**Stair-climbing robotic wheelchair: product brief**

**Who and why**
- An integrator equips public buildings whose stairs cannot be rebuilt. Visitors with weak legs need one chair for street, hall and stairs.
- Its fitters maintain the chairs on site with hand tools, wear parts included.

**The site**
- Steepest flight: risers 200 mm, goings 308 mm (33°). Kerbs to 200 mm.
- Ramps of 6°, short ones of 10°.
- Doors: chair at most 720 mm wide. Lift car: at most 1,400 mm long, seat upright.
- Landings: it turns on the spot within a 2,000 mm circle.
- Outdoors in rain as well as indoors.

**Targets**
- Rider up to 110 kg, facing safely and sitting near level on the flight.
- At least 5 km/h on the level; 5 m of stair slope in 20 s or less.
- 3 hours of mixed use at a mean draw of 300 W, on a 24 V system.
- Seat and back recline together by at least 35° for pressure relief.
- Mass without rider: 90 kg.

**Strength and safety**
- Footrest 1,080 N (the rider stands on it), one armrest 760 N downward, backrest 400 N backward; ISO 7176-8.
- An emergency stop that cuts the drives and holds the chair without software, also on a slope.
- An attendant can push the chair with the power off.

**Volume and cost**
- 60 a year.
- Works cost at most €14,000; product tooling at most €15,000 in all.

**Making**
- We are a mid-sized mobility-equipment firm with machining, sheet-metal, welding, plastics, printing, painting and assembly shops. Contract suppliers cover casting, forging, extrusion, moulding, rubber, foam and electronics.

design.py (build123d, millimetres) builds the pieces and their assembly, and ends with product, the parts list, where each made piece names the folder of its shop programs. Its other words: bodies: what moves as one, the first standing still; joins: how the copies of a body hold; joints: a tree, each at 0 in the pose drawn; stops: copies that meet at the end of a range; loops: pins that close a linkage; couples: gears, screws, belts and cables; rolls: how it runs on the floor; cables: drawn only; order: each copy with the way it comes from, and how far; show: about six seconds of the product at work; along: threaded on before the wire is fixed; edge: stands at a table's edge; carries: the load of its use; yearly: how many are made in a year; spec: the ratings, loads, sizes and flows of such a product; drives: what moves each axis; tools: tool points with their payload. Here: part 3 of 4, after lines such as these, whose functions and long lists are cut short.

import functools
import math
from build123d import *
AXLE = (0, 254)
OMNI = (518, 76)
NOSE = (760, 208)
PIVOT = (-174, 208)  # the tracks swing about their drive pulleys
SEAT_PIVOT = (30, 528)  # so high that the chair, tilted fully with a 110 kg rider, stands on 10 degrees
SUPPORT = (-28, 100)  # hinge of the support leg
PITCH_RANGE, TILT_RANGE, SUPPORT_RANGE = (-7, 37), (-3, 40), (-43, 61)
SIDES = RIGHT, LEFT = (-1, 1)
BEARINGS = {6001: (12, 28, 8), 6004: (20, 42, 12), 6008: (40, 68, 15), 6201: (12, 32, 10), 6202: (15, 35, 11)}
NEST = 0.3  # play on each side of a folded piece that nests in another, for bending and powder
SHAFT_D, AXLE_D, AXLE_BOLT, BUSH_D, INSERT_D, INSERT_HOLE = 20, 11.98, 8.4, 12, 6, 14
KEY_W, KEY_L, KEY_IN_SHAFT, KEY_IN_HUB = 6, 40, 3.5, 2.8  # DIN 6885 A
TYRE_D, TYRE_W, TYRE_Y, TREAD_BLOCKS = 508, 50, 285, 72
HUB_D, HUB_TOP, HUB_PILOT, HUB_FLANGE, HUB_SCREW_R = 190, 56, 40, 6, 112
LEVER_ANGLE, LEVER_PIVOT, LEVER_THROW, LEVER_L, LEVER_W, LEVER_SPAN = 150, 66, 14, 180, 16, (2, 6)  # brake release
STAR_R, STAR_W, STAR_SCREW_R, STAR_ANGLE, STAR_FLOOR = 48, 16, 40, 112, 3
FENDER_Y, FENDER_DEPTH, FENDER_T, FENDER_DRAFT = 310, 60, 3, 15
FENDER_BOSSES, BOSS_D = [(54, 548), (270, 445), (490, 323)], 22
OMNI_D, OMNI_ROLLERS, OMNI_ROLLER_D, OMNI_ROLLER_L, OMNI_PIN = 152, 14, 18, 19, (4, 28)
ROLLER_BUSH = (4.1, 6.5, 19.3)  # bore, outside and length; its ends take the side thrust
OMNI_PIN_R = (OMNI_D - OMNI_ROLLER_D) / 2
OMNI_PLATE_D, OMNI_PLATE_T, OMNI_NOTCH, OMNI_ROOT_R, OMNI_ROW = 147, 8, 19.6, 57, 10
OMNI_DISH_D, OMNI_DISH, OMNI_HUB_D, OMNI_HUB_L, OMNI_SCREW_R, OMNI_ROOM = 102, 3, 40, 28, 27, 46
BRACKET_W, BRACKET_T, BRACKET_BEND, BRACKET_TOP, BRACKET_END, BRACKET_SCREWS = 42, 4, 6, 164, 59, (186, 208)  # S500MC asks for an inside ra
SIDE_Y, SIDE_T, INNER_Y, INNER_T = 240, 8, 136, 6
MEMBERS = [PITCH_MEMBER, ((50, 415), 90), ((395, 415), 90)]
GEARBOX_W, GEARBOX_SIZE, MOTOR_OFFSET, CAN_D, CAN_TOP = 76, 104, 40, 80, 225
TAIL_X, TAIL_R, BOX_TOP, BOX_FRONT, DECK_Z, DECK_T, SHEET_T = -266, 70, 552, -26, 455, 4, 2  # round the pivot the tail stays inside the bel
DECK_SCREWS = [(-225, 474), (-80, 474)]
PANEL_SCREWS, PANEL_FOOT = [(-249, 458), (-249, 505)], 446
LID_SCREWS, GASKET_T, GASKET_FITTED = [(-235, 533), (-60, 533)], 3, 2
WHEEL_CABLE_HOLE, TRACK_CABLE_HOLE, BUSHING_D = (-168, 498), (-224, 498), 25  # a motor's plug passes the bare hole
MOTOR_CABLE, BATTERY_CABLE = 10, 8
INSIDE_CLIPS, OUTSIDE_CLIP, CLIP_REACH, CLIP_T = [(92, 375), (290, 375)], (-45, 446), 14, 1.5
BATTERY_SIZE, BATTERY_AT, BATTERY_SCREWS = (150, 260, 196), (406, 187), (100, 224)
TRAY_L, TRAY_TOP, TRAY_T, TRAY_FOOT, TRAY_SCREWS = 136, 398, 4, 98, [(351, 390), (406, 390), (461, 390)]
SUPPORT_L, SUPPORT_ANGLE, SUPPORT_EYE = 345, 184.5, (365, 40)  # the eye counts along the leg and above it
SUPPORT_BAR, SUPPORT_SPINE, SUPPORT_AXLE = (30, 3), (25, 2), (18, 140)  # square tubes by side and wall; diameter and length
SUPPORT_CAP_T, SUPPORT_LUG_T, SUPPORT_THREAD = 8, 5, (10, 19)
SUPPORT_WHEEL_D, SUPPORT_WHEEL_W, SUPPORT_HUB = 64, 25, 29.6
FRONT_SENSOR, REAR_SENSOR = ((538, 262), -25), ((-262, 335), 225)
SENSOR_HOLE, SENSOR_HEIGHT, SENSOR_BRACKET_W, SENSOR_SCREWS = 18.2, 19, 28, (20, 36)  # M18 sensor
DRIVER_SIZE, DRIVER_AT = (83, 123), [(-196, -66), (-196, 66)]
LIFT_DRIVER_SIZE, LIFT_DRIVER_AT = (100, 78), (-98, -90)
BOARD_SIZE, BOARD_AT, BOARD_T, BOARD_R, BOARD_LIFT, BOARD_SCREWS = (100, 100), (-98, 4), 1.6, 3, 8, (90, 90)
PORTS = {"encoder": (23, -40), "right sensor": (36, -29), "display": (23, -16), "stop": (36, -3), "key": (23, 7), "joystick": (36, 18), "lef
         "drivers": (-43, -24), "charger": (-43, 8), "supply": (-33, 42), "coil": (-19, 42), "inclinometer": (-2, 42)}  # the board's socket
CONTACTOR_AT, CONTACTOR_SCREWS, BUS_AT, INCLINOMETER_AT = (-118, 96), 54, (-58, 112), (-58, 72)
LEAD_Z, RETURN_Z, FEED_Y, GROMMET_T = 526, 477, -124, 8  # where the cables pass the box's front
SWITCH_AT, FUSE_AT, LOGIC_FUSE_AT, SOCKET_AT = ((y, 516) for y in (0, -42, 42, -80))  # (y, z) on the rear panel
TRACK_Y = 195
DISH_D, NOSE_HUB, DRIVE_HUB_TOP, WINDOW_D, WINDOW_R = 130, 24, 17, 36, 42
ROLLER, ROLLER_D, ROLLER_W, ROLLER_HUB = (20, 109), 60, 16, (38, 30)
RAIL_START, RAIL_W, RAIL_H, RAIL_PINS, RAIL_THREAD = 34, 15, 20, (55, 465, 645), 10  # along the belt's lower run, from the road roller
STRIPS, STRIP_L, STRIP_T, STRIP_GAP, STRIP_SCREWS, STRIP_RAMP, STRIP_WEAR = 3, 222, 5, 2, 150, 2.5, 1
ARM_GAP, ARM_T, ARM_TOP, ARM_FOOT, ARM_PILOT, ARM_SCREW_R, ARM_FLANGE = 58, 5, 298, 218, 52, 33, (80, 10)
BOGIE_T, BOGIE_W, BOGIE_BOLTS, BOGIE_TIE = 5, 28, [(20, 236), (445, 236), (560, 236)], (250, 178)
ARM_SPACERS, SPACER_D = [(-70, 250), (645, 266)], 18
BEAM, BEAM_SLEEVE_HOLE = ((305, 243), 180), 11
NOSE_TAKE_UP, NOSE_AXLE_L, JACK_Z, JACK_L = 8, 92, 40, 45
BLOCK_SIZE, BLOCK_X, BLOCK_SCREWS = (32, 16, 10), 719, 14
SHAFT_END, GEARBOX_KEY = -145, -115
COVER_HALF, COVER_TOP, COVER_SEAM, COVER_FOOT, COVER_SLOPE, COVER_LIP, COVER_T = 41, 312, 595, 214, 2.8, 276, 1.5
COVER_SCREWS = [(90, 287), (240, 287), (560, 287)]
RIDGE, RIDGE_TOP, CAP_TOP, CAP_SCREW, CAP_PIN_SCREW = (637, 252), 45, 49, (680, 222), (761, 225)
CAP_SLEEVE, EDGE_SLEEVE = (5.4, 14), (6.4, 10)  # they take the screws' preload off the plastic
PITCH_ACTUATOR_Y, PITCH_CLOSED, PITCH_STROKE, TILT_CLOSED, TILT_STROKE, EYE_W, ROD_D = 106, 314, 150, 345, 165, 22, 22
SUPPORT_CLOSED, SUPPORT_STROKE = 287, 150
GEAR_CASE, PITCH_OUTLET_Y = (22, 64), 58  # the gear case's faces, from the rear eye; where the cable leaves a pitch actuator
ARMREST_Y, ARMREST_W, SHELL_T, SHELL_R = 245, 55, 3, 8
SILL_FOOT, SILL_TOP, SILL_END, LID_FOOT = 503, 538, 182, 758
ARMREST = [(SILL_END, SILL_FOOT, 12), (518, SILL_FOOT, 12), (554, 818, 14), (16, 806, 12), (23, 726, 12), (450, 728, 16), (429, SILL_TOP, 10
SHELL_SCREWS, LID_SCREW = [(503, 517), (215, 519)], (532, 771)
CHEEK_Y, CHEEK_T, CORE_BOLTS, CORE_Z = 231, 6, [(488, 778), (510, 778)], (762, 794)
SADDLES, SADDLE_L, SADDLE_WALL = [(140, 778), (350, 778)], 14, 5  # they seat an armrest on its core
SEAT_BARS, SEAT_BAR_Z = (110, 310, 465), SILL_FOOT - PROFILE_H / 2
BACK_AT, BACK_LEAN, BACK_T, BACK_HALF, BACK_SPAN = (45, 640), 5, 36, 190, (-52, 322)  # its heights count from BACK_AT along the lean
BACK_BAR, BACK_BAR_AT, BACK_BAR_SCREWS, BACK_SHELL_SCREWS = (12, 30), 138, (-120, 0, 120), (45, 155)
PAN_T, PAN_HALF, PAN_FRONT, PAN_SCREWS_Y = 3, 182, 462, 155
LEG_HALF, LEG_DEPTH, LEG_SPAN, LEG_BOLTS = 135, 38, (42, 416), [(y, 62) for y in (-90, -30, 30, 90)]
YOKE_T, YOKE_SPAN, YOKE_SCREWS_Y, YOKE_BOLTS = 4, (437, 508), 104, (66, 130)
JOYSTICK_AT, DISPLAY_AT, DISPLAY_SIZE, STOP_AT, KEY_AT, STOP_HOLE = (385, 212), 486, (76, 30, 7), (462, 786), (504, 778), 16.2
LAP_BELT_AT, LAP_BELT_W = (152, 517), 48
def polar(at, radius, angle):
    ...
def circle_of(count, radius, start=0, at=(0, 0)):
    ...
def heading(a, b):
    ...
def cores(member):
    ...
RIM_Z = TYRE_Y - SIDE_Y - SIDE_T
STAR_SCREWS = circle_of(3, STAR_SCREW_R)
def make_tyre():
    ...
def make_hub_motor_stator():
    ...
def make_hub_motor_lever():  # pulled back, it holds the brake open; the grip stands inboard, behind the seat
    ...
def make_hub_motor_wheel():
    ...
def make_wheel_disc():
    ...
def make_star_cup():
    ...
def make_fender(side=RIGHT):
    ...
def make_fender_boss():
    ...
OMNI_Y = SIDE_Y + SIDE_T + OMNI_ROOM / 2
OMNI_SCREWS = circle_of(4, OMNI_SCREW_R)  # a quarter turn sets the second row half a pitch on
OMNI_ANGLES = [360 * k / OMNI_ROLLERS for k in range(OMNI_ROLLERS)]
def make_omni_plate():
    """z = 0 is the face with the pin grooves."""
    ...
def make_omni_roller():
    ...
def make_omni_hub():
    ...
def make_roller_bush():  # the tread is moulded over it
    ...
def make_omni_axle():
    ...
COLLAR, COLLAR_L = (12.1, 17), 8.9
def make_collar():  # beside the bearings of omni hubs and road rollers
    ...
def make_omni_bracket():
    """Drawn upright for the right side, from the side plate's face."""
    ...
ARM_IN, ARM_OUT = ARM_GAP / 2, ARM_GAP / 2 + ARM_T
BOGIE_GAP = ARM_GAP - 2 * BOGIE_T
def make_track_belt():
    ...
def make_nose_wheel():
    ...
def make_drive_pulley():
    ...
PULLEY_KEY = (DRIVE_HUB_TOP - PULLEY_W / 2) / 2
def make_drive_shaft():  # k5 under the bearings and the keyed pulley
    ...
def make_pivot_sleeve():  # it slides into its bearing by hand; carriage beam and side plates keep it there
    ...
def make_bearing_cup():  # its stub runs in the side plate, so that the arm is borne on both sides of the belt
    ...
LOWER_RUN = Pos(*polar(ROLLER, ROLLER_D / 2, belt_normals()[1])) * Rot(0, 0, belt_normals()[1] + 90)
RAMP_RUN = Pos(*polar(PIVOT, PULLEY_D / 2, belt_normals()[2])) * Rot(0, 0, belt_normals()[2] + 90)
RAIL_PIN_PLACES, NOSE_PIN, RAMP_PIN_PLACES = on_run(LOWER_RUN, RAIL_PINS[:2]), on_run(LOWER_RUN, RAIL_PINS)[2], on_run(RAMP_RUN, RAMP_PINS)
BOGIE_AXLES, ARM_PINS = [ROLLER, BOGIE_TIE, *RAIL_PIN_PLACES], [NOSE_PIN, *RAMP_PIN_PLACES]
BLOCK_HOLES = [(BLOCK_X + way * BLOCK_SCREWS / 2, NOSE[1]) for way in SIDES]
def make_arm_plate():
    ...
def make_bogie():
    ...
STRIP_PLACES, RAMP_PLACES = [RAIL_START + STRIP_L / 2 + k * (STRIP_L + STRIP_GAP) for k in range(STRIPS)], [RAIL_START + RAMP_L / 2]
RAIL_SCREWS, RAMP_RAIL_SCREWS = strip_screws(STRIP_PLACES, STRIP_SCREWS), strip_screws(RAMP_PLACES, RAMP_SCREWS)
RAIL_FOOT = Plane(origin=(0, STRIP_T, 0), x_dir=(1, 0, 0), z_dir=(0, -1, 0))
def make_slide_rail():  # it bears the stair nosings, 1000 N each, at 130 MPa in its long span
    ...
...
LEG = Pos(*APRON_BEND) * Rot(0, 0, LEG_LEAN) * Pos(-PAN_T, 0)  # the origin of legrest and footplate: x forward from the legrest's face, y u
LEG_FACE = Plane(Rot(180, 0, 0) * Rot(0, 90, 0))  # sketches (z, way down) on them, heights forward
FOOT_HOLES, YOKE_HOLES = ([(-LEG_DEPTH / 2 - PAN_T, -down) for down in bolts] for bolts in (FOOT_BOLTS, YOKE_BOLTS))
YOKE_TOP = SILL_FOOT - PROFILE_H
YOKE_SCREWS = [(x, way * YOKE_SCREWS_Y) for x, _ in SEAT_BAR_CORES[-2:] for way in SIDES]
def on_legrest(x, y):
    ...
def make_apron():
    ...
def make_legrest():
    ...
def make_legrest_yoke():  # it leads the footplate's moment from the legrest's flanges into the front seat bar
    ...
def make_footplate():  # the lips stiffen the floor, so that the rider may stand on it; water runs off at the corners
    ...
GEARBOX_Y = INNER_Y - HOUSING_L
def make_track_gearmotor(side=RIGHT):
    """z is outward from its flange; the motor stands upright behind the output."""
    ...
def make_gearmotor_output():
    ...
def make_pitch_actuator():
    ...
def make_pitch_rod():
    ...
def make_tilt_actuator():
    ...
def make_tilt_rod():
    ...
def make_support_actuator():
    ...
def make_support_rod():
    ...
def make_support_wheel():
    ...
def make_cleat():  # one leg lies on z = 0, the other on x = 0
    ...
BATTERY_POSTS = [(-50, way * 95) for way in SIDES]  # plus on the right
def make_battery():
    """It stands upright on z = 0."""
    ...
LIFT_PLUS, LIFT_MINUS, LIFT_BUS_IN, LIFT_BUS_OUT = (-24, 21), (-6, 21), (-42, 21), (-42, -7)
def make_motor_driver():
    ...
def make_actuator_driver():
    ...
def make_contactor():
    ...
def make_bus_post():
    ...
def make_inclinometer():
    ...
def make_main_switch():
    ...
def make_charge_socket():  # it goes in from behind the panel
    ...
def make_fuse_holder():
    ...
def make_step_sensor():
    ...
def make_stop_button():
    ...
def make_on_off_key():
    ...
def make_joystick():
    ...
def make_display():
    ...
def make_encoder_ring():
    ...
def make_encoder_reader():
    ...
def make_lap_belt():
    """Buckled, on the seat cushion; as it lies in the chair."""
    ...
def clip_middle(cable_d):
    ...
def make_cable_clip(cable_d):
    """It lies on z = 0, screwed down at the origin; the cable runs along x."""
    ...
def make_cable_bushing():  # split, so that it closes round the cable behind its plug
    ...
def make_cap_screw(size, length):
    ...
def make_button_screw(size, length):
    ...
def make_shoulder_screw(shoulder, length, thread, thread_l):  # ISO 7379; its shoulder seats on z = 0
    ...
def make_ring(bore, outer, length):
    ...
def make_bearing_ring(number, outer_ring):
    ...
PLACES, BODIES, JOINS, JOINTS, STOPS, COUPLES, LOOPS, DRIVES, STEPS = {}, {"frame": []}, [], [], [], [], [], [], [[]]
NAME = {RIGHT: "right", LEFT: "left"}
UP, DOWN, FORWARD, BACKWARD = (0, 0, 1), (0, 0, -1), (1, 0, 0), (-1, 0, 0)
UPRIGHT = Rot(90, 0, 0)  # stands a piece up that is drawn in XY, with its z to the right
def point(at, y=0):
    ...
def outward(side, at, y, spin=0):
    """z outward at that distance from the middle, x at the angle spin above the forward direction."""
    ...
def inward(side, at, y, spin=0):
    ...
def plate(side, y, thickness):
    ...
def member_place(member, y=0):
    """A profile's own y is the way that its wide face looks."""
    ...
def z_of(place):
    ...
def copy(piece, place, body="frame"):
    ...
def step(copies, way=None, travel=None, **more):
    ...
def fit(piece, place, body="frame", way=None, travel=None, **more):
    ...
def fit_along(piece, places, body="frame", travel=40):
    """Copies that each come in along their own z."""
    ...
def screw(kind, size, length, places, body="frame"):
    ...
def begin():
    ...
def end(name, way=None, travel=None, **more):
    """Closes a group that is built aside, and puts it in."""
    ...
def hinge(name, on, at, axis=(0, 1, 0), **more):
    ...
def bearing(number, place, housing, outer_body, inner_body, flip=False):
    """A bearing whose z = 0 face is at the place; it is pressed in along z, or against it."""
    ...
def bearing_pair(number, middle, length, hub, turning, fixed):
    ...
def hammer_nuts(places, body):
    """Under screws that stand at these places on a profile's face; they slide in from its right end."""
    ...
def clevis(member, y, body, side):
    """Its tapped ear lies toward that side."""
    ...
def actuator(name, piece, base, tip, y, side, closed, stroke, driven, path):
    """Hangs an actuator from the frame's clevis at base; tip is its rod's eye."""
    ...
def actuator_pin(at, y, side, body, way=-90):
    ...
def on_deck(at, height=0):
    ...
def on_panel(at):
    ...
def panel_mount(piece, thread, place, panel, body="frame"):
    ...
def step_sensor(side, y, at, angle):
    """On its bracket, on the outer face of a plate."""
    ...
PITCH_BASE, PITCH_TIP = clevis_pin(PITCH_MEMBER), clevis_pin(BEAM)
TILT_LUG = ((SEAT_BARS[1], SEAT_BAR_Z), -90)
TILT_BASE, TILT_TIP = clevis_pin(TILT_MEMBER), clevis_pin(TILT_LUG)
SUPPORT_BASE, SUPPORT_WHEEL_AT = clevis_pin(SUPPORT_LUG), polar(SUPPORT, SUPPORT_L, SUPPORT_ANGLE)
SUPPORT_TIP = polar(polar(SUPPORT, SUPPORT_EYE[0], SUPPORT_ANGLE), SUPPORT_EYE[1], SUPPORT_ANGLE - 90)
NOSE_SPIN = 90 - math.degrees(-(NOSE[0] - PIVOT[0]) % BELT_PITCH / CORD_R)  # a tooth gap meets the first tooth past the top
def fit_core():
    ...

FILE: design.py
def fit_support():
    leg, place = hinge("support", "frame", point(SUPPORT), (0, -1, 0), range=list(SUPPORT_RANGE)), outward(LEFT, SUPPORT, 0, SUPPORT_ANGLE)
    pair = actuator(leg, "Support", SUPPORT_BASE, SUPPORT_TIP, 0, RIGHT, SUPPORT_CLOSED, SUPPORT_STROKE, leg, [point(polar((0, 0), 300, heading(SUPPORT_BASE, SUPPORT_TIP)))])
    actuator_pin(SUPPORT_BASE, 0, LEFT, "frame")
    DRIVES.append({"joint": leg, "by": pair, "rated": 195, "peak": 320, "speed": 8, "brake": True})  # 3500 N on a lever of 56 to 92; its self-locking screw is the brake
    begin()
    begin()  # MIG welded in a jig
    bar, spine = fit("Support bar", place, leg), fit("Support spine", place, leg, BACKWARD, 20)
    caps = fit_along("Support cap", [place * Rot(turn, 0, 0) * Pos(0, 0, SUPPORT_BAR_HALF) for turn in (0, 180)], leg, 20)
    lugs = [fit("Support lug", place * Pos(0, 0, side * (SUPPORT_PIN_L - SUPPORT_LUG_T) / 2 - SUPPORT_LUG_T / 2), leg, (0, side, 0), 20) for side in SIDES]
    axle = fit("Support axle", place * Pos(SUPPORT_L, 0), leg, (0, 1, 0), 100)
    JOINS.extend([a, b, "weld"] for a, b in [(spine, bar), *((cap, bar) for cap in caps), *((lug, other) for lug in lugs for other in (spine, axle))])
    end("support weldment")
    for side in SIDES:
        y = SUPPORT_AXLE[1] / 2 + 0.2 + SUPPORT_HUB / 2
        wheel = hinge(f"{NAME[side]} support wheel", leg, point(SUPPORT_WHEEL_AT, side * y))
        fit_along("Support wheel", [outward(side, SUPPORT_WHEEL_AT, y)], wheel, 20)
        fit_along("Actuator pin", [outward(side, SUPPORT_WHEEL_AT, SUPPORT_AXLE[1] / 2)], leg, 50)
    end("support leg", DOWN, 120)
    fit_along("Seat pivot screw", [outward(side, SUPPORT, SUPPORT_HALF) for side in SIDES], leg, 28)
    fit_along("Support pin", [inward(LEFT, SUPPORT_TIP, SUPPORT_PIN_L / 2)], leg, 55)
    fit_along("Lock nut M10", [outward(LEFT, SUPPORT_TIP, SUPPORT_PIN_L / 2)], leg, 20)


def fit_electrics():
    deck = fit("Deck", UPRIGHT, "frame", UP, 110)
    screw("Button", 5, 10, [inward(side, at, DECK_HALF - DECK_T) for side in SIDES for at in DECK_SCREWS])
    step([*(copy("Motor driver", on_deck(at)) for at in DRIVER_AT), copy("Actuator driver", on_deck(LIFT_DRIVER_AT)), copy("Contactor", on_deck(CONTACTOR_AT)),
          copy("Bus post", on_deck(BUS_AT)), copy("Inclinometer", on_deck(INCLINOMETER_AT))], UP, 110)
    screw("Cap", 4, 8, [on_deck(at, 3) for at in DECK_M4])
    fit_along("Standoff", [on_deck(at) for at in DECK_M3], travel=110)
    fit("Control board", on_deck(BOARD_AT, BOARD_LIFT), "frame", UP, 110)
    screw("Cap", 3, 6, [on_deck(at, BOARD_LIFT + BOARD_T) for at in DECK_M3])
    JOINS.append([fit("Cable grommet", Plane.YZ.offset(BOX_FRONT - GROMMET_T).location, "frame", UP, 110), deck, "glue"])
    for side, wall in ((LEFT, "Inner plate-1"), (RIGHT, "Inner plate-2")):
        bushings = fit_along("Cable bushing", [outward(side, at, INNER_Y + INNER_T) for at in (WHEEL_CABLE_HOLE, TRACK_CABLE_HOLE)], travel=12)
        JOINS.extend([bushing, wall, "press"] for bushing in bushings)  # they snap in on barbs
    begin()
    panel = fit("Rear panel", UPRIGHT)
    JOINS.append([fit_along("Panel gasket", [Plane.YZ.offset(PANEL_X + SHEET_T).location])[0], panel, "glue"])
    for piece, thread, at in (("Main switch", 24, SWITCH_AT), ("Charge fuse", 12, FUSE_AT), ("Logic fuse", 12, LOGIC_FUSE_AT)):
        panel_mount(piece, thread, on_panel(at), SHEET_T)
    panel_mount("Charge socket", 20, on_panel(SOCKET_AT) * Rot(180, 0, 0) * Pos(0, 0, SHEET_T), SHEET_T)
    end("rear panel", BACKWARD, 60)
    screw("Button", 5, 8, [outward(side, at, COVER_Y) for side in SIDES for at in PANEL_SCREWS])


def fit_lid():
    """Last of all, when every lead is plugged in."""
    begin()
    lid = fit("Deck lid", UPRIGHT)
    JOINS.append([fit("Lid gasket", Pos(0, 0, BOX_TOP - GASKET_T), "frame", DOWN, 40), lid, "glue"])
    end("deck lid", path=[[0, 0, 32], [-300, 0, 0]])
    screw("Button", 5, 8, [outward(side, at, COVER_Y) for side in SIDES for at in LID_SCREWS])

def fit_arm(side):
    name, track = NAME[side], f"{NAME[side]} track"

    def out(at, z, spin=0):
        return outward(side, at, TRACK_Y + z, spin)

    def into(at, z):
        return inward(side, at, TRACK_Y + z)

    def fit_rail(piece, run, strips, screws, pins):
        """It is built with its pins, comes in from the belt's side into the wheel's groove, and is screwed from behind."""
        run = plate(side, TRACK_Y, 0) * run
        sole = run * RAIL_FOOT.offset(STRIP_T).location
        begin()
        fit(piece, run, "pitch")
        fit_along(strips[0], [sole * Pos(x, 0) for x in strips[1]], "pitch", 10)
        screw("Countersunk", 4, 12, [sole * Pos(*at, -STRIP_WEAR) for at in screws], "pitch")
        for at in pins:
            pin, collar, gap = ("Rail pin", "Pin collar", ARM_GAP) if at in ARM_PINS else ("Roller axle", "Rail collar", BOGIE_GAP)
            fit(pin, out(at, -gap / 2), "pitch", way, 45)
            fit_along(collar, [out(at, RAIL_W / 2), into(at, -RAIL_W / 2)], "pitch", 25)
        end(f"{name} {piece.lower()}", z_of(sole), 60)
        screw("Button", 6, 16, [into(at, -ARM_OUT if at in ARM_PINS else -ARM_IN) for at in pins], "pitch")

    way = (0, side, 0)
    begin()
    fit("Arm plate", plate(side, TRACK_Y - ARM_OUT, ARM_T), "pitch")
    sleeve = fit("Pivot sleeve", out(PIVOT, 0), "pitch", (0, -side, 0), 20)
    screw("Button", 6, 16, [out(at, -ARM_IN) for at in circle_of(4, ARM_SCREW_R, 45, PIVOT)], "pitch")
    if side == RIGHT:
        JOINS.append([fit("Encoder ring", outward(side, PIVOT, INNER_Y + INNER_T + 0.5), "pitch", (0, -side, 0), 40), sleeve, "glue"])
    inner_ring = bearing(6004, out(PIVOT, -ARM_IN - BEARINGS[6004][2]), sleeve, "pitch", track)
    shaft = fit("Drive shaft", out(PIVOT, 0, 90), track, way, 130)
    fit_along("Key", [out(PIVOT, z, 90) * Pos(SHAFT_D / 2 - KEY_IN_SHAFT, 0, 0) * Rot(0, 90, 0) for z in (GEARBOX_KEY, PULLEY_KEY)], track, 6)
    pulley = fit("Drive pulley", out(PIVOT, 0, 90), track, way, 70)
    fit("Shim ring", out(PIVOT, DRIVE_HUB_TOP), track, way, 20)
    fit("Bogie", plate(side, TRACK_Y - ARM_IN, BOGIE_T), "pitch", way, 20)
    fit_along("Bogie spacer", [out(at, -BOGIE_GAP / 2) for at in BOGIE_BOLTS], "pitch")
    fit_along("Arm spacer", [out(at, -ARM_IN) for at in ARM_SPACERS], "pitch")
    fit_along("Beam sleeve", [out(at, 0) for at in cores(BEAM)], "pitch")
    fit_along("Roller axle", [out(at, -BOGIE_GAP / 2) for at in (ROLLER, BOGIE_TIE)], "pitch")
    screw("Button", 8, 25, [into(at, -ARM_OUT) for at in BOGIE_BOLTS], "pitch")
    screw("Button", 8, 20, [into(at, -ARM_OUT) for at in ARM_SPACERS], "pitch")
    screw("Button", 6, 16, [into(at, -ARM_IN) for at in (ROLLER, BOGIE_TIE)], "pitch")
    body = hinge(f"{name} road roller", "pitch", point(ROLLER, side * TRACK_Y))
    fit("Collar", out(ROLLER, -ROLLER_HUB[1] / 2 - COLLAR_L), "pitch", way, 60)
    begin()
    wheels = [(body, fit("Road roller", out(ROLLER, 0), body))]
    bearing_pair(6001, out(ROLLER, 0), ROLLER_HUB[1], wheels[-1][1], body, "pitch")
    end(body, way, 60)
    fit("Collar", out(ROLLER, ROLLER_HUB[1] / 2), "pitch", way, 20)
    fit("Nose axle", out(NOSE, 0), "pitch", way, 30)
    fit("Nose collar", out(NOSE, -NOSE_HUB / 2 - NOSE_COLLAR_L), "pitch", way, 90)
    body = hinge(f"{name} nose", "pitch", point(NOSE, side * TRACK_Y))
    begin()
    wheels.append((body, fit("Nose wheel", out(NOSE, 0, NOSE_SPIN), body)))
    bearing_pair(6202, out(NOSE, 0), NOSE_HUB, wheels[-1][1], body, "pitch")
    end(body + " wheel", way, 80)
    fit("Nose collar", out(NOSE, NOSE_HUB / 2), "pitch", way, 40)
    fit_rail("Slide rail", LOWER_RUN, ("Wear strip", STRIP_PLACES), RAIL_SCREWS, RAIL_PIN_PLACES + [NOSE_PIN])
    fit_rail("Ramp rail", RAMP_RUN, ("Ramp strip", RAMP_PLACES), RAMP_RAIL_SCREWS, RAMP_PIN_PLACES)
    belt = fit("Track belt", plate(side, TRACK_Y, 0), "pitch", in_place="wound")  # laid round the wheels open, then pinned at its splice
    COUPLES.extend({"follows": joint, "drive": track, "between": [wheel, pulley], "belt": belt} for joint, wheel in wheels)
    fit("Bogie", plate(side, TRACK_Y + BOGIE_GAP / 2, BOGIE_T), "pitch", way, 20)
    begin()
    cup = fit("Bearing cup", out(PIVOT, 0), "pitch")
    outer_ring = bearing(6004, out(PIVOT, ARM_IN - ARM_FLANGE[1]), cup, "pitch", track, flip=True)
    end(f"{name} bearing cup", way, 30)
    JOINS.extend([shaft, ring, "press"] for ring in (inner_ring, outer_ring))
    fit("Arm plate", plate(side, TRACK_Y + ARM_IN, ARM_T), "pitch", way, 30)
    screw("Button", 8, 25, [out(at, ARM_OUT) for at in BOGIE_BOLTS], "pitch")
    screw("Button", 8, 20, [out(at, ARM_OUT) for at in ARM_SPACERS], "pitch")
    screw("Button", 6, 16, [*(out(at, ARM_IN) for at in BOGIE_AXLES), *(out(at, ARM_OUT) for at in circle_of(4, ARM_SCREW_R, 45, PIVOT) + ARM_PINS)], "pitch")
    for face, sign in ((out, 1), (into, -1)):
        fit_along("Tension block", [face((BLOCK_X, NOSE[1]), sign * ARM_OUT)], "pitch", 20)
        screw("Cap", 5, 10, [face(at, sign * (ARM_OUT + BLOCK_SIZE[2] / 2)) for at in BLOCK_HOLES], "pitch")
        line = Pos(0, side * (TRACK_Y + sign * JACK_Z), NOSE[1]) * Rot(0, 90, 0)
        fit_along("Thin nut M6", [line * Pos(0, 0, NOSE[0] + 7.49)], "pitch", 30)
        screw("Set", 6, JACK_L, [line * Pos(0, 0, BLOCK_X + BLOCK_SIZE[0] / 2 + JACK_L)], "pitch")
    end(f"{name} arm", way, 140)


def fit_carriage():
    begin()
    fit("Carriage beam", member_place(BEAM), "pitch")
    for side in SIDES[::-1]:
        clevis(BEAM, side * PITCH_ACTUATOR_Y, "pitch", side)
    end("carriage beam", DOWN, 200)
    screw("Button", 8, 90, [outward(side, at, TRACK_Y + ARM_OUT) for side in SIDES for at in cores(BEAM)], "pitch")
    for side in SIDES:
        middle = plate(side, TRACK_Y, 0)
        fit(f"Track cover {NAME[side]}", middle, "pitch", UP, 130)
        screw("Button", 5, 8, [inward(side, at, TRACK_Y - ARM_OUT - COVER_T) for at in COVER_SCREWS], "pitch")
        for half in SIDES:
            cover = fit(f"Nose cover {NAME[half]}", middle, "pitch", (0, half, 0), 60)
            JOINS.append([fit_along("Nose sleeve", [outward(half, CAP_SCREW, half * side * TRACK_Y + ARM_OUT)], "pitch", 20)[0], cover, "press"])
            screw("Button", 5, 20, [outward(half, CAP_SCREW, half * side * TRACK_Y + CAP_TOP)], "pitch")
            fit_along("Cap screw M4x10", [outward(half, CAP_PIN_SCREW, half * side * TRACK_Y + ARM_OUT + 5)], "pitch", 30)


def fit_pitch_drive():
    for side in SIDES:
        y = side * PITCH_ACTUATOR_Y
        pair = actuator(f"{NAME[side]} pitch", "Pitch", PITCH_BASE, PITCH_TIP, y, side, PITCH_CLOSED, PITCH_STROKE, "pitch", [[-14, 0, -45], [110, 0, -80], [0, 0, -240]])
        actuator_pin(PITCH_BASE, y, side, "frame", -100)
        actuator_pin(PITCH_TIP, y, side, "pitch")
        DRIVES.append({"joint": "pitch", "by": pair, "rated": 700, "peak": 780, "speed": 6, "brake": True})  # each 4000 N on a lever of 179 to 196; its self-locking screw is the brake


def fit_battery():
    """On the finished chair it slides out the same way, under the tilted seat."""
    fit("Battery", Pos(*point(BATTERY_AT)), "frame", FORWARD, 170)
    screw("Button", 6, 14, [Pos(*point(BATTERY_AT)) * Pos(*at, -TRAY_T) * Rot(180, 0, 0) for at in BATTERY_HOLES])


def fit_omni(side):
    name, way, middle = hinge(f"{NAME[side]} omni", "frame", point(OMNI, side * OMNI_Y)), (0, side, 0), outward(side, OMNI, OMNI_Y, -90)
    fit("Omni axle", middle * Pos(0, 0, -OMNI_ROOM / 2), "frame", way, 20)
    fit("Collar", middle * Pos(0, 0, -OMNI_HUB_L / 2 - COLLAR_L), "frame", way, 60)
    begin()
    hub = fit("Omni hub", middle, name)
    bearing_pair(6201, middle, OMNI_HUB_L, hub, name, "frame")
    for row, turn in enumerate((Rot(0, 0, 0), Rot(180, 0, 90))):
        plane = middle * turn * Pos(0, 0, OMNI_ROW)
        fit("Omni plate", plane * Rot(180, 0, 0), name, z_of(plane), 30)
        for k, angle in enumerate(OMNI_ANGLES):
            place = plane * Rot(0, 0, angle) * Pos(OMNI_PIN_R, 0, 0) * Rot(90, 0, 0)
            body = hinge(f"{name} roller {row * OMNI_ROLLERS + k + 1}", name, place.position, z_of(place))
            begin()
            core = fit("Roller bush", place * Pos(0, 0, -ROLLER_BUSH[2] / 2), body)
            JOINS.append([fit_along("Omni roller", [place], body, 25)[0], core, "overmould"])
            fit_along("Dowel pin", [place * Pos(0, 0, -OMNI_PIN[1] / 2)], name, 30)
            end(body, z_of(plane), 30)
        fit("Omni plate", plane, name, z_of(plane), 30)
    floor = OMNI_ROW + OMNI_PLATE_T - OMNI_DISH
    screw("Button", 4, 35, [middle * Pos(*at, floor) for at in OMNI_SCREWS], name)
    fit_along("Lock nut M4", [middle * Pos(*at, -floor) * Rot(180, 0, 0) for at in OMNI_SCREWS], name, 10)
    end(name + " wheel", way, 60)
    fit("Collar", middle * Pos(0, 0, OMNI_HUB_L / 2), "frame", way, 20)
    fit("Omni bracket", Pos(OMNI[0], side * (SIDE_Y + SIDE_T), 0) * Rot(0, 0, 180 * (side == LEFT)), "frame", way, 60)
    screw("Cap", 6, 12, [outward(side, (OMNI[0], z), SIDE_Y + SIDE_T + BRACKET_T) for z in BRACKET_SCREWS])
    screw("Button", 8, 60, [outward(side, OMNI, SIDE_Y + SIDE_T + OMNI_ROOM + BRACKET_T)])


def fit_side(side):
    name, way, face = NAME[side], (0, side, 0), SIDE_Y + SIDE_T
    step([copy("Cross spacer", member_place(member, side * (SIDE_Y - SPACER_L / 2))) for member in MEMBERS], way, 120)
    begin()
    wall = fit("Side plate", plate(side, SIDE_Y, SIDE_T))
    JOINS.append([fit_along("Stub bush", [inward(side, PIVOT, SIDE_Y)], travel=15)[0], wall, "press"])
    step_sensor(side, face, *FRONT_SENSOR)
    end(f"{name} side plate", way, 20)
    screw("Cap", 8, 130, [outward(side, at, face) for at in MEMBER_CORES])
    fit_omni(side)
    wheel, spun = hinge(f"{name} wheel", "frame", point(AXLE, side * TYRE_Y)), outward(side, AXLE, face, STAR_ANGLE)
    release = polar(AXLE, LEVER_PIVOT, LEVER_ANGLE)
    begin()
    pair = [copy("Hub motor stator", outward(side, AXLE, face, LEVER_ANGLE)), copy("Hub motor wheel", spun, wheel)]
    lever = copy("Hub motor lever", outward(side, release, face, LEVER_ANGLE - LEVER_THROW / 2), f"{name} brake release")
    hinge(f"{name} brake release", "frame", point(release, side * (face + sum(LEVER_SPAN) / 2)), (0, -1, 0), range=[0, LEVER_THROW], holds_by=[lever, pair[0]])
    STOPS.extend({"joint": f"{name} brake release", "at": angle, "between": [lever, pair[0]]} for angle in (0, LEVER_THROW))
    step([*pair, lever])
    JOINS.append([fit("Tyre", spun * Pos(0, 0, RIM_Z), wheel, in_place="opened"), pair[1], "press"])  # levered over the rim; the air seats its beads
    end(wheel, way, 80)
    screw("Cap", 6, 14, [outward(side, at, face + HUB_FLANGE) for at in STATOR_SCREWS])
    DRIVES.append({"joint": wheel, "by": pair, "rated": 44, "peak": 110, "speed": 384, "brake": True})
    begin()
    disc = fit("Wheel disc", spun, wheel)
    JOINS.append([fit("Star cup", spun, wheel, (0, -side, 0), 20), disc, "glue"])
    end(f"{name} disc", way, 30)
    screw("Button", 5, 12, [spun * Pos(*at, HUB_TOP + STAR_FLOOR) for at in STAR_SCREWS], wheel)


def fit_fender(side):
    name, way, face = NAME[side], (0, side, 0), SIDE_Y + SIDE_T
    begin()
    fender = fit(f"Fender {name}", plate(side, FENDER_Y, 0))
    for at in FENDER_BOSSES:  # while the glue sets, the bosses are screwed to a spare side plate, which spaces them
        boss = fit("Fender boss", outward(side, at, face), "frame", (0, -side, 0), 70)
        JOINS.extend([[boss, fender, "glue"], [fit_along("Insert", [inward(side, at, face)], travel=15)[0], boss, "press"]])  # the knurled insert is melted in
    end(f"{name} fender", way, 80)
    for at, clear in zip(FENDER_BOSSES, ([-300, 0, 90], [0, 0, -420], [0, 0, -300])):  # each lies on an open line across the chair, for a straight driver
        fit("Countersunk screw M5x16", inward(side, at, SIDE_Y), path=[[0, -side * 190, 0], clear])


def fit_seat():
    def top(places):
        return [Pos(x, y, SILL_FOOT) for x, y in places]

    def bolts(places):
        screw("Button", 6, 10, [place * Pos(0, 0, PAN_T) for place in places], "tilt")

    lean = point(polar((0, 0), 1, heading(ARMREST[1], ARMREST[2])))
    back_face, leg_face = UPRIGHT * BACK * Rot(0, 90, 0), UPRIGHT * LEG * LEG_FACE.location
    begin()
    step([copy("Seat bar", member_place(((x, SEAT_BAR_Z), 90)), "tilt") for x in SEAT_BARS])
    clevis(TILT_LUG, 0, "tilt", LEFT)
    under = [Pos(x, y, YOKE_TOP) * Rot(180, 0, 0) for x, y in YOKE_SCREWS]
    hammer_nuts(top(PAN_SCREWS + APRON_SCREWS) + under, "tilt")
    for side in SIDES:
        cheek = fit(f"Seat cheek {NAME[side]}", plate(side, CHEEK_Y, 0), "tilt", (0, side, 0), 20)
        JOINS.append([fit_along("Pivot bush", [outward(side, SEAT_PIVOT, CHEEK_Y + CHEEK_T)], "tilt", 12)[0], cheek, "press"])
        screw("Countersunk", 8, 25, [outward(side, at, CHEEK_Y + CHEEK_T) for at in SEAT_BAR_CORES], "tilt")
    fit("Legrest yoke", UPRIGHT, "tilt", DOWN, 20)
    screw("Button", 6, 12, [place * Pos(0, 0, YOKE_T) for place in under], "tilt")
    begin()
    fit("Apron", UPRIGHT, "tilt")
    fit("Legrest", UPRIGHT * LEG, "tilt", BACKWARD, 60)
    screw("Button", 6, 16, [leg_face * Pos(*at, PAN_T) for at in LEG_BOLTS], "tilt")
    fit_along("Lock nut M6", [leg_face * Pos(*at, -PAN_T) * Rot(180, 0, 0) for at in LEG_BOLTS], "tilt", 14)
    fit("Footplate", UPRIGHT * LEG, "tilt", DOWN, 200)
    foot_holes, yoke_holes = ([on_legrest(*at) for at in places] for places in (FOOT_HOLES, YOKE_HOLES))
    screw("Button", 8, 16, [outward(side, at, LEG_HALF + NEST + PAN_T) for side in SIDES for at in foot_holes], "tilt")
    for side in SIDES:
        step([copy("Lock nut M8", inward(side, at, LEG_HALF - PAN_T), "tilt") for at in foot_holes], path=[[0, -side * 30, 0], [-100, 0, 50]])
    end("legrest", FORWARD, 80)
    screw("Button", 6, 16, [outward(side, at, LEG_HALF) for side in SIDES for at in yoke_holes], "tilt")
    fit_along("Lock nut M6", [inward(side, at, LEG_HALF - PAN_T - NEST - YOKE_T) for side in SIDES for at in yoke_holes], "tilt", 14)
    pan = fit("Seat pan", UPRIGHT, "tilt", UP, 40)
    bolts(top(PAN_SCREWS + APRON_SCREWS[2:]))
    edge = fit("Seat edge", UPRIGHT, "tilt", UP, 40)
    JOINS.extend([sleeve, edge, "press"] for sleeve in fit_along("Edge sleeve", [place * Pos(0, 0, PAN_T) for place in top(APRON_SCREWS[:2])], "tilt"))
    fit_along("Cap screw M6x14", [place * Pos(0, 0, PAN_T + SHELL_T) for place in top(APRON_SCREWS[:2])], "tilt", 50)
    fit("Back bar", UPRIGHT * BACK * Pos(BACK_BAR_X, BACK_BAR_AT), "tilt", BACKWARD, 30)
    bolts([back_face * Pos(z, BACK_BAR_AT, PAN_BACK_X) for z in BACK_BAR_SCREWS])
    for side in SIDES:
        name = NAME[side]
        fit(f"Seat side {name}", UPRIGHT, "tilt", lean, 330)
        begin()
        fit("Armrest core", plate(side, CORE_Y, CHEEK_T), "tilt")
        fit(f"Armrest beam {name}", UPRIGHT, "tilt", BACKWARD, 430)
        screw("Button", 5, 10, [inward(side, at, CORE_Y - SADDLE_WALL) for at in SADDLES], "tilt")
        if side == LEFT:
            seat = UPRIGHT * on_armrest(JOYSTICK_AT[0], -JOYSTICK_AT[1]).location
            fit_along("Joystick", [seat], "tilt")
            fit_along("Tapping screw", [seat * Pos(*at, 2.5) for at in JOYSTICK_SCREWS], "tilt", 14)
        end(f"{name} armrest", UP, 120)
        screw("Button", 6, 12, [outward(side, at, CHEEK_Y + CHEEK_T) for at in CORE_BOLTS], "tilt")
        screw("Button", 6, 20, [outward(side, BACK_BAR_BOLT, CHEEK_Y)], "tilt")
        begin()
        lid = fit(f"Armrest lid {name}", UPRIGHT, "tilt")
        if side == RIGHT:
            JOINS.append([fit_along("Display", [UPRIGHT * on_armrest(DISPLAY_AT, ARMREST_Y - ARMREST_W / 2).location], "tilt", 12)[0], lid, "glue"])
            for piece, at in (("Stop button", STOP_AT), ("On-off key", KEY_AT)):
                panel_mount(piece, 16, inward(side, at, ARMREST_IN), SHELL_T, "tilt")
        end(f"{name} lid", UP, 70)
        screw("Countersunk", 4, 16, [outward(side, at, ARMREST_Y) for at in SHELL_SCREWS + [LID_SCREW]], "tilt")
        fit(f"Back shell {name}", UPRIGHT, "tilt", BACKWARD, 80)
        screw("Cap", 5, 16, [back_face * Pos(side * z, BACK_BAR_AT, SHELL_T - 5) * Rot(180, 0, 0) for z in BACK_SHELL_SCREWS], "tilt")
    # Both cushions lie on self-adhesive hook-and-loop tape, and peel off to bare the pan's screws
    JOINS.append([fit_along("Seat cushion", [Pos(PAN_FRONT - SEAT_CUSHION[0] / 2, 0, SILL_FOOT + PAN_T)], "tilt", 400)[0], pan, "glue"])
    JOINS.append([fit_along("Back cushion", [back_face * Pos(0, BACK_SPAN[1] - SHELL_T - 2 - BACK_CUSHION[0] / 2, PAN_BACK_X + PAN_T) * Rot(0, 0, 90)], "tilt")[0], pan, "glue"])
    fit("Lap belt", Location(), "tilt", UP, 150)
    screw("Button", 6, 16, [outward(side, LAP_BELT_AT, CHEEK_Y + CHEEK_T) for side in SIDES], "tilt")
    fit_along("Lock nut M6", [inward(side, LAP_BELT_AT, CHEEK_Y - 2) for side in SIDES], "tilt", 25)
    end("seat", UP, 700)
    for side in SIDES:
        fit("Washer", inward(side, SEAT_PIVOT, SIDE_Y), "frame", BACKWARD, 60)
        fit_along("Seat pivot screw", [inward(side, SEAT_PIVOT, SIDE_Y)], travel=28)
        fit_along("Thin nut M8", [outward(side, SEAT_PIVOT, SIDE_Y + SIDE_T)], travel=12)
    actuator_pin(TILT_TIP, 0, LEFT, "tilt", -110)


fit_core()
fit_support()
fit_electrics()
for hand in SIDES:
    fit_arm(hand)
fit_carriage()
for hand in SIDES:
    fit_side(hand)
fit_pitch_drive()
fit_battery()
fit_seat()
for hand in SIDES:
    fit_fender(hand)
fit_lid()


# ---- Cables

BEND = 3.4  # radius, in diameters
RED, DARK, GREY = "red plastic", "black rubber", "grey plastic"


def cable(diameter, finish, *runs):
    """A run is a body and the corners that the cable follows on it; between two runs it hangs free."""
    through = []
    for body, *corners in runs:
        points = [Vector(corner) for corner in corners]
        ways = [(b - a).normalized() for a, b in zip(points, points[1:])]
        spots = [(points[0], ways[0])]
        for here, before, after in zip(points[1:], ways, ways[1:]):
            reach = BEND * diameter * math.tan(math.radians(before.get_angle(after)) / 2)
            spots += [(here - before * reach, before), (here + after * reach, after)]
        through += [[body, [round(v, 2) for v in at], [round(v, 3) for v in way]] for at, way in spots + [(points[-1], ways[-1])]]
    return {"d": diameter, "finish": finish, "through": through}


def port(name, height=0, dx=0):
    return BOARD_AT[0] + PORTS[name][0] + dx, BOARD_AT[1] + PORTS[name][1], BOARD_TOP + height


def down_to(name, height, dx=0):
    return port(name, height, dx), port(name, 0, dx)


def in_to(name, x):
    """From a corner ahead of the box, through the grommet and down into a socket of the board."""
    return (x, port(name)[1], LEAD_Z), *down_to(name, LEAD_Z - BOARD_TOP)


def driver(side, socket, dx=0, dy=0, z=42):
    """A place at a motor driver's socket (x, y outward)."""
    at = DRIVER_AT[SIDES.index(side)]
    return at[0] + socket[0] + dx, at[1] + side * (socket[1] + dy), DECK_Z + z


def lift_driver(socket, dx=0, dy=0, z=42):
    return LIFT_DRIVER_AT[0] + socket[0] + dx, LIFT_DRIVER_AT[1] + socket[1] + dy, DECK_Z + z


def on_actuator(base, tip, along, up, y):
    angle = heading(base, tip)
    return point(polar(polar(base, along, angle), up, angle + 90), y)


def battery_run(side):
    y, z, post = side * (INNER_Y - clip_middle(BATTERY_CABLE)), INSIDE_CLIPS[0][1] + CLIP_REACH, BATTERY_AT[0] + BATTERY_POSTS[0][0]
    return (post - 8, side * 99, z), (INSIDE_CLIPS[1][0] + 18, y, z), (3, y, z)


def wheel_cable(side):
    y, clip, (x, z) = INNER_Y + INNER_T + clip_middle(MOTOR_CABLE), OUTSIDE_CLIP[1] + CLIP_REACH, WHEEL_CABLE_HOLE
    run = [point(polar(AXLE, r, angle), side * 254) for r, angle in ((88, 36), (214, 48))]
    return cable(MOTOR_CABLE, DARK, ("frame", *run, (140, side * 196, 420), (104, side * 165, 452), (0, side * y, clip), (-70, side * y, clip), (x, side * (y + 58), z), driver(side, WHEEL_SOCKET, dy=7, z=z - DECK_Z)))


def track_cable(side):
    (x, z), can, low = TRACK_CABLE_HOLE, PIVOT[0] - MOTOR_OFFSET, PIVOT[1] + CAN_TOP - 25
    return cable(MOTOR_CABLE, DARK, ("frame", (can + 4, side * (GEARBOX_Y - 2.5), low), (can + 4, side * 182, low), (x, side * 182, z), driver(side, TRACK_SOCKET, dy=7, z=z - DECK_Z)))


def actuator_cable(name, base, tip, outlet, corners):
    """outlet: two places (along, up, y) as it leaves the gear case."""
    over, socket = (lift_driver(LIFT_OUTLETS[name], z=z) for z in (LEAD_Z - DECK_Z, 48))
    start = [on_actuator(base, tip, *at) for at in outlet]
    return cable(ACTUATOR_CABLE, DARK, (name + " actuator", *start), ("frame", *corners, (corners[-1][0], *over[1:]), over, socket))


def pitch_cable(side, corners):
    """It leaves the gear case backward, beside the pin, where the actuator moves least, and rises in a slack bow."""
    outlet = [(GEAR_CASE[0] - out, 0, side * PITCH_OUTLET_Y) for out in (0, 4)]
    return actuator_cable(f"{NAME[side]} pitch", PITCH_BASE, PITCH_TIP, outlet, corners)


def down_the_back(side, y, height):
    """From an armrest through the band into the backrest, and out under it."""
    top, foot = on_back(SHELL_T + 6, height), on_back(SHELL_T + 6, -75)
    return (330, side * 200, top[1]), point(top, side * 200), point(top, y), point(foot, y)


def front_sensor_cable(side):
    (at, angle), y, name = FRONT_SENSOR, side * (SIDE_Y + SIDE_T + SENSOR_HEIGHT), f"{NAME[side]} sensor"
    return cable(4, GREY, ("frame", point(polar(at, -34, angle), y), point(polar(at, -90, angle), y), (300, side * 256, 424), (190, side * 256, 424), (190, side * 190, 424), (150, side * 130, 442),
                           (100, port(name)[1], 442), (10, port(name)[1], 442), *in_to(name, 10)))


def under_deck(name, side):
    """Through the inner plate's window, and forward under the deck."""
    return (-160, side * 122, 380), (-160, side * 122, DECK_Z - 11), (-100, port(name)[1], DECK_Z - 11), (-11, port(name)[1], DECK_Z - 11), *in_to(name, -11)


WHEEL_SOCKET, PLUS_SOCKET, MINUS_SOCKET, TRACK_SOCKET, OUTER_BUS, INNER_BUS = (28, 36), (28, 0), (28, -36), (-28, 36), (-28, 0), (-28, -36)
POST_Z, PANEL_Z = DECK_Z + 48, SWITCH_AT[1]
LIVE, SWITCHED, RETURN = (CONTACTOR_AT[0], CONTACTOR_AT[1] + 11), (CONTACTOR_AT[0], CONTACTOR_AT[1] - 11), BUS_AT
SWITCH_END, FUSE_END, SOCKET_END = (PANEL_X + depth for depth in (40, 28, 15.5))


def from_post(post, angle, z):
    return (*polar(post, 6 + (post == RETURN), angle), z)


def fuse_link(fuse):
    """From the main switch's terminal on that side to a fuse beside it."""
    side = math.copysign(1, fuse[0])
    return cable(4, RED, ("frame", (FUSE_END - 4, side * 11, PANEL_Z), (FUSE_END - 4, fuse[0] - side * 5.25, PANEL_Z)))


def power_cables():
    plus, minus, socket, fuse, logic = POST_Z - 6, POST_Z - 16, SOCKET_AT[0], FUSE_AT[0], LOGIC_FUSE_AT[0]
    return [
        cable(BATTERY_CABLE, RED, ("frame", *battery_run(RIGHT), (3, FEED_Y, LEAD_Z), (-140, FEED_Y, LEAD_Z), (-196, -6, PANEL_Z + 2), (SWITCH_END, -6, PANEL_Z + 2))),
        cable(BATTERY_CABLE, DARK, ("frame", *battery_run(LEFT), (3, RETURN[1], RETURN_Z), from_post(RETURN, 0, RETURN_Z))),
        cable(BATTERY_CABLE, RED, ("frame", (SWITCH_END, 6, PANEL_Z + 2), (-196, 6, PANEL_Z + 2), (*LIVE, 538), (*LIVE, POST_Z))),
        cable(6, RED, ("frame", from_post(SWITCHED, 205, plus), driver(LEFT, PLUS_SOCKET, 16), driver(LEFT, PLUS_SOCKET, 7))),
        cable(6, RED, ("frame", from_post(SWITCHED, 258, plus), (-126, 20, plus), (-128, -30, plus), driver(RIGHT, PLUS_SOCKET, 7, -7))),
        cable(6, RED, ("frame", from_post(SWITCHED, 320, plus), (-110, 60, plus), lift_driver(LIFT_PLUS, dy=40), lift_driver(LIFT_PLUS, dy=7))),
        cable(6, DARK, ("frame", from_post(RETURN, 215, minus), driver(LEFT, MINUS_SOCKET, 48, z=32), driver(LEFT, MINUS_SOCKET, 7, z=32))),
        cable(6, DARK, ("frame", from_post(RETURN, 270, minus), (-88, 48, minus), driver(RIGHT, MINUS_SOCKET, 66, z=32), driver(RIGHT, MINUS_SOCKET, 7, z=32))),
        cable(6, DARK, ("frame", from_post(RETURN, 245, plus), (-92, 48, plus), lift_driver(LIFT_MINUS, dy=40), lift_driver(LIFT_MINUS, dy=7))),
        fuse_link(LOGIC_FUSE_AT),
        cable(3, RED, ("frame", (FUSE_END, logic, PANEL_Z), (-215, logic + 3, PANEL_Z - 6), *down_to("supply", 45, -2))),
        cable(3, DARK, ("frame", from_post(RETURN, 180, plus + 3), (-84, 100, 512), *down_to("supply", 48, 2))),
        fuse_link(FUSE_AT),
        cable(3, RED, ("frame", (SOCKET_END, socket + 4, PANEL_Z), (-229, socket + 4, PANEL_Z), (-229, fuse, PANEL_Z), (FUSE_END, fuse, PANEL_Z))),
        cable(3, DARK, ("frame", (SOCKET_END, socket - 1, PANEL_Z + 4), (-236, socket - 1, PANEL_Z + 4), (-210, socket + 20, 542), (-90, 60, 542), (*RETURN, 542), (*RETURN, POST_Z))),
    ]


def drive_cables():
    middle = sum(GEAR_CASE) / 2
    return [
        *(make(side) for side in SIDES for make in (wheel_cable, track_cable)),
        pitch_cable(RIGHT, [(-36, -92, 422), (2, -108, 446)]),
        pitch_cable(LEFT, [(-37, 23, 418), (-2, 0, 434), (0, -66, 462)]),
        actuator_cable("tilt", TILT_BASE, TILT_TIP, [(middle, 23, 0), (middle, 31, 0)], [(8, 0, 340), (8, -4, 392), (10, -94, 440)]),
        actuator_cable("support", SUPPORT_BASE, SUPPORT_TIP, [(middle, 0, -23), (middle, 0, -29)], [(-72, -52, 285), (-62, -14, 335), (-12, -14, 392), (-4, -82, 446)]),
    ]

def signal_cables():
    display, (rear_at, rear_angle) = (DISPLAY_AT - 28, -213, on_armrest(DISPLAY_AT - 28, 0).origin.Y - DISPLAY_SIZE[2]), REAR_SENSOR
    rear_sensor = [point(polar(rear_at, -back, rear_angle), INNER_Y + INNER_T + SENSOR_HEIGHT) for back in (34, 64)]
    return [
        cable(9, DARK, ("tilt", display, (436, -213, 784), (350, -212, 742), (290, -213, 760), (110, -213, 688), (20, -210, 665), (-38, -207, 640), (-38, -203, 595)),
              ("frame", (-4, -165, 500), (28, -105, 490), *in_to("display", 28))),
        cable(4, GREY, ("tilt", (STOP_AT[0] - 7, -204, STOP_AT[1]), (430, -200, STOP_AT[1] - 4), *down_the_back(RIGHT, -95, 104)), ("frame", (38, -50, 542), *in_to("stop", 4))),
        cable(3, GREY, ("tilt", (KEY_AT[0] - 7, -204, KEY_AT[1] - 2), (470, -200, 768), (430, -200, 768), *down_the_back(RIGHT, -112, 96)), ("frame", (52, -52, 540), *in_to("key", 14))),
        cable(5, GREY, ("tilt", (*JOYSTICK_AT, 784), (*JOYSTICK_AT, 750), *down_the_back(LEFT, 105, 104)), ("frame", (40, 62, 528), *in_to("joystick", 22))),
        *(front_sensor_cable(side) for side in SIDES),
        cable(4, GREY, ("frame", *rear_sensor, (-180, 150, 380), *under_deck("rear sensor", LEFT))),
        cable(4, GREY, ("frame", (READER_AT[0], -146, READER_AT[1] + 8), (READER_AT[0], -146, 330), *under_deck("encoder", RIGHT))),
        cable(3, GREY, ("frame", (SOCKET_END, SOCKET_AT[0], PANEL_Z - 4), (-205, SOCKET_AT[0], PANEL_Z - 7), *down_to("charger", 44))),
        cable(4, GREY, ("frame", (*polar(CONTACTOR_AT, 21, -90), 480), *down_to("coil", 15))),
        cable(3, GREY, ("frame", (*INCLINOMETER_AT, DECK_Z + 16), (*INCLINOMETER_AT, 481.5), *down_to("inclinometer", 16))),
        cable(4, GREY, ("frame", *down_to("drivers", 53)[::-1], lift_driver(LIFT_BUS_IN, z=63), lift_driver(LIFT_BUS_IN, z=48))),
        cable(4, GREY, ("frame", lift_driver(LIFT_BUS_OUT, z=48), lift_driver(LIFT_BUS_OUT, z=62), driver(RIGHT, OUTER_BUS, z=62), driver(RIGHT, OUTER_BUS, z=48))),
        cable(4, GREY, ("frame", driver(RIGHT, INNER_BUS, dy=-7), driver(LEFT, INNER_BUS, dy=-7))),
    ]


def placed(piece, shape):
    return [place * shape for place in PLACES[piece]]


if __name__ == "__main__":
    assembly = Compound(children=[
        *placed("Inner plate", make_inner_plate()),  # Inner plate
        *placed("Cross member", make_cross_member()),  # Cross member
        *placed("Cleat", make_cleat()),  # Cleat
        *placed("Clevis", make_clevis()),  # Clevis
        *placed("Tilt actuator", make_tilt_actuator()),  # Tilt actuator
        *placed("Tilt rod", make_tilt_rod()),  # Tilt rod
        *placed("Encoder reader", make_encoder_reader()),  # Encoder reader
        *placed("Cable clip", make_cable_clip(BATTERY_CABLE)),  # Cable clip
        *placed("Motor cable clip", make_cable_clip(MOTOR_CABLE)),  # Motor cable clip
        *placed("Pivot housing", make_pivot_housing()),  # Pivot housing
        *placed("Track gearmotor right", make_track_gearmotor(RIGHT)),  # Track gearmotor right
        *placed("Gearmotor output", make_gearmotor_output()),  # Gearmotor output
        *placed("Track gearmotor left", make_track_gearmotor(LEFT)),  # Track gearmotor left
        *placed("Support actuator", make_support_actuator()),  # Support actuator
        *placed("Support rod", make_support_rod()),  # Support rod
        *placed("Support bar", make_support_bar()),  # Support bar
        *placed("Support spine", make_support_spine()),  # Support spine
        *placed("Support cap", make_support_cap()),  # Support cap
        *placed("Support lug", make_support_lug()),  # Support lug
        *placed("Support axle", make_support_axle()),  # Support axle
        *placed("Support wheel", make_support_wheel()),  # Support wheel
        *placed("Deck", make_deck()),  # Deck
        *placed("Motor driver", make_motor_driver()),  # Motor driver
        *placed("Actuator driver", make_actuator_driver()),  # Actuator driver
        *placed("Contactor", make_contactor()),  # Contactor
        *placed("Bus post", make_bus_post()),  # Bus post
        *placed("Inclinometer", make_inclinometer()),  # Inclinometer
        *placed("Control board", make_control_board()),  # Control board
        *placed("Cable grommet", make_cable_grommet()),  # Cable grommet
        *placed("Rear panel", make_rear_panel()),  # Rear panel
        *placed("Panel gasket", make_panel_gasket()),  # Panel gasket
        *placed("Main switch", make_main_switch()),  # Main switch
        *placed("Charge fuse", make_fuse_holder()),  # Charge fuse
        *placed("Logic fuse", make_fuse_holder()),  # Logic fuse
        *placed("Sensor bracket", make_sensor_bracket()),  # Sensor bracket
        *placed("Step sensor", make_step_sensor()),  # Step sensor
        *placed("Charge socket", make_charge_socket()),  # Charge socket
        *placed("Deck lid", make_deck_lid()),  # Deck lid
        *placed("Lid gasket", make_lid_gasket()),  # Lid gasket
        *placed("Arm plate", make_arm_plate()),  # Arm plate
        *placed("Pivot sleeve", make_pivot_sleeve()),  # Pivot sleeve
        *placed("Encoder ring", make_encoder_ring()),  # Encoder ring
        *placed("Drive shaft", make_drive_shaft()),  # Drive shaft
        *placed("Drive pulley", make_drive_pulley()),  # Drive pulley
        *placed("Bogie", make_bogie()),  # Bogie
        *placed("Bogie spacer", make_bogie_spacer()),  # Bogie spacer
        *placed("Arm spacer", make_arm_spacer()),  # Arm spacer
        *placed("Beam sleeve", make_beam_sleeve()),  # Beam sleeve
        *placed("Roller axle", make_roller_axle()),  # Roller axle
        *placed("Collar", make_collar()),  # Collar
        *placed("Road roller", make_road_roller()),  # Road roller
        *placed("Rail collar", make_rail_collar()),  # Rail collar
        *placed("Slide rail", make_slide_rail()),  # Slide rail
        *placed("Wear strip", make_wear_strip()),  # Wear strip
        *placed("Ramp rail", make_ramp_rail()),  # Ramp rail
        *placed("Ramp strip", make_ramp_strip()),  # Ramp strip
        *placed("Rail pin", make_rail_pin()),  # Rail pin
        *placed("Pin collar", make_pin_collar()),  # Pin collar
        *placed("Nose axle", make_nose_axle()),  # Nose axle
        *placed("Nose collar", make_nose_collar()),  # Nose collar
        *placed("Nose wheel", make_nose_wheel()),  # Nose wheel
        *placed("Track belt", make_track_belt()),  # Track belt
        *placed("Bearing cup", make_bearing_cup()),  # Bearing cup
        *placed("Tension block", make_tension_block()),  # Tension block
        *placed("Carriage beam", make_carriage_beam()),  # Carriage beam
        *placed("Pitch actuator", make_pitch_actuator()),  # Pitch actuator
        *placed("Pitch rod", make_pitch_rod()),  # Pitch rod
        *placed("Track cover right", make_track_cover(RIGHT)),  # Track cover right
        *placed("Nose cover right", make_nose_cover(RIGHT)),  # Nose cover right
        *placed("Nose sleeve", make_ring(*CAP_SLEEVE, CAP_TOP - ARM_OUT)),  # Nose sleeve
        *placed("Nose cover left", make_nose_cover(LEFT)),  # Nose cover left
        *placed("Track cover left", make_track_cover(LEFT)),  # Track cover left
        *placed("Battery tray", make_battery_tray()),  # Battery tray
        *placed("Battery", make_battery()),  # Battery
        *placed("Cross spacer", make_cross_spacer()),  # Cross spacer
        *placed("Side plate", make_side_plate()),  # Side plate
        *placed("Omni axle", make_omni_axle()),  # Omni axle
        *placed("Omni hub", make_omni_hub()),  # Omni hub
        *placed("Omni plate", make_omni_plate()),  # Omni plate
        *placed("Omni roller", make_omni_roller()),  # Omni roller
        *placed("Roller bush", make_roller_bush()),  # Roller bush
        *placed("Omni bracket", make_omni_bracket()),  # Omni bracket
        *placed("Hub motor stator", make_hub_motor_stator()),  # Hub motor stator
        *placed("Hub motor wheel", make_hub_motor_wheel()),  # Hub motor wheel
        *placed("Hub motor lever", make_hub_motor_lever()),  # Hub motor lever
        *placed("Tyre", make_tyre()),  # Tyre
        *placed("Wheel disc", make_wheel_disc()),  # Wheel disc
        *placed("Star cup", make_star_cup()),  # Star cup
        *placed("Seat bar", make_seat_bar()),  # Seat bar
        *placed("Seat cheek right", make_seat_cheek(RIGHT)),  # Seat cheek right
        *placed("Seat cheek left", make_seat_cheek(LEFT)),  # Seat cheek left
        *placed("Legrest yoke", make_legrest_yoke()),  # Legrest yoke
        *placed("Apron", make_apron()),  # Apron
        *placed("Legrest", make_legrest()),  # Legrest
        *placed("Footplate", make_footplate()),  # Footplate
        *placed("Seat pan", make_seat_pan()),  # Seat pan
        *placed("Seat edge", make_seat_edge()),  # Seat edge
        *placed("Edge sleeve", make_ring(*EDGE_SLEEVE, SHELL_T)),  # Edge sleeve
        *placed("Back bar", make_back_bar()),  # Back bar
        *placed("Seat side right", make_seat_side(RIGHT)),  # Seat side right
        *placed("Armrest core", make_armrest_core()),  # Armrest core
        *placed("Armrest beam right", make_armrest_beam(RIGHT)),  # Armrest beam right
        *placed("Armrest lid right", make_armrest_lid(RIGHT)),  # Armrest lid right
        *placed("Display", make_display()),  # Display
        *placed("Stop button", make_stop_button()),  # Stop button
        *placed("On-off key", make_on_off_key()),  # On-off key
        *placed("Back shell right", make_back_shell(RIGHT)),  # Back shell right
        *placed("Seat side left", make_seat_side(LEFT)),  # Seat side left
        *placed("Armrest beam left", make_armrest_beam(LEFT)),  # Armrest beam left
        *placed("Joystick", make_joystick()),  # Joystick
        *placed("Armrest lid left", make_armrest_lid(LEFT)),  # Armrest lid left
        *placed("Back shell left", make_back_shell(LEFT)),  # Back shell left
        *placed("Seat cushion", make_seat_cushion()),  # Seat cushion
        *placed("Back cushion", make_back_cushion()),  # Back cushion
        *placed("Lap belt", make_lap_belt()),  # Lap belt
        *placed("Fender right", make_fender(RIGHT)),  # Fender right
        *placed("Fender boss", make_fender_boss()),  # Fender boss
        *placed("Fender left", make_fender(LEFT)),  # Fender left
        *placed("Actuator pin", make_shoulder_screw(12, 30, 10, 16)),  # Actuator pin
        *placed("Bearing 6001 inner", make_bearing_ring(6001, False)),  # Bearing 6001 inner
        *placed("Bearing 6001 outer", make_bearing_ring(6001, True)),  # Bearing 6001 outer
        *placed("Bearing 6004 inner", make_bearing_ring(6004, False)),  # Bearing 6004 inner
        *placed("Bearing 6004 outer", make_bearing_ring(6004, True)),  # Bearing 6004 outer
        *placed("Bearing 6008 inner", make_bearing_ring(6008, False)),  # Bearing 6008 inner
        *placed("Bearing 6008 outer", make_bearing_ring(6008, True)),  # Bearing 6008 outer
        *placed("Bearing 6201 inner", make_bearing_ring(6201, False)),  # Bearing 6201 inner
        *placed("Bearing 6201 outer", make_bearing_ring(6201, True)),  # Bearing 6201 outer
        *placed("Bearing 6202 inner", make_bearing_ring(6202, False)),  # Bearing 6202 inner
        *placed("Bearing 6202 outer", make_bearing_ring(6202, True)),  # Bearing 6202 outer
        *placed("Button screw M4x35", make_button_screw(4, 35)),  # Button screw M4x35
        *placed("Button screw M5x8", make_button_screw(5, 8)),  # Button screw M5x8
        *placed("Button screw M5x10", make_button_screw(5, 10)),  # Button screw M5x10
        *placed("Button screw M5x12", make_button_screw(5, 12)),  # Button screw M5x12
        *placed("Button screw M5x20", make_button_screw(5, 20)),  # Button screw M5x20
        *placed("Button screw M6x10", make_button_screw(6, 10)),  # Button screw M6x10
        *placed("Button screw M6x12", make_button_screw(6, 12)),  # Button screw M6x12
        *placed("Button screw M6x14", make_button_screw(6, 14)),  # Button screw M6x14
        *placed("Button screw M6x16", make_button_screw(6, 16)),  # Button screw M6x16
        *placed("Button screw M6x20", make_button_screw(6, 20)),  # Button screw M6x20
        *placed("Button screw M8x16", make_button_screw(8, 16)),  # Button screw M8x16
        *placed("Button screw M8x20", make_button_screw(8, 20)),  # Button screw M8x20
        *placed("Button screw M8x25", make_button_screw(8, 25)),  # Button screw M8x25
        *placed("Button screw M8x45", make_button_screw(8, 45)),  # Button screw M8x45
        *placed("Button screw M8x60", make_button_screw(8, 60)),  # Button screw M8x60
        *placed("Button screw M8x90", make_button_screw(8, 90)),  # Button screw M8x90
        *placed("Cable bushing", make_cable_bushing()),  # Cable bushing
        *placed("Cap screw M3x6", make_cap_screw(3, 6)),  # Cap screw M3x6
        *placed("Cap screw M3x8", make_cap_screw(3, 8)),  # Cap screw M3x8
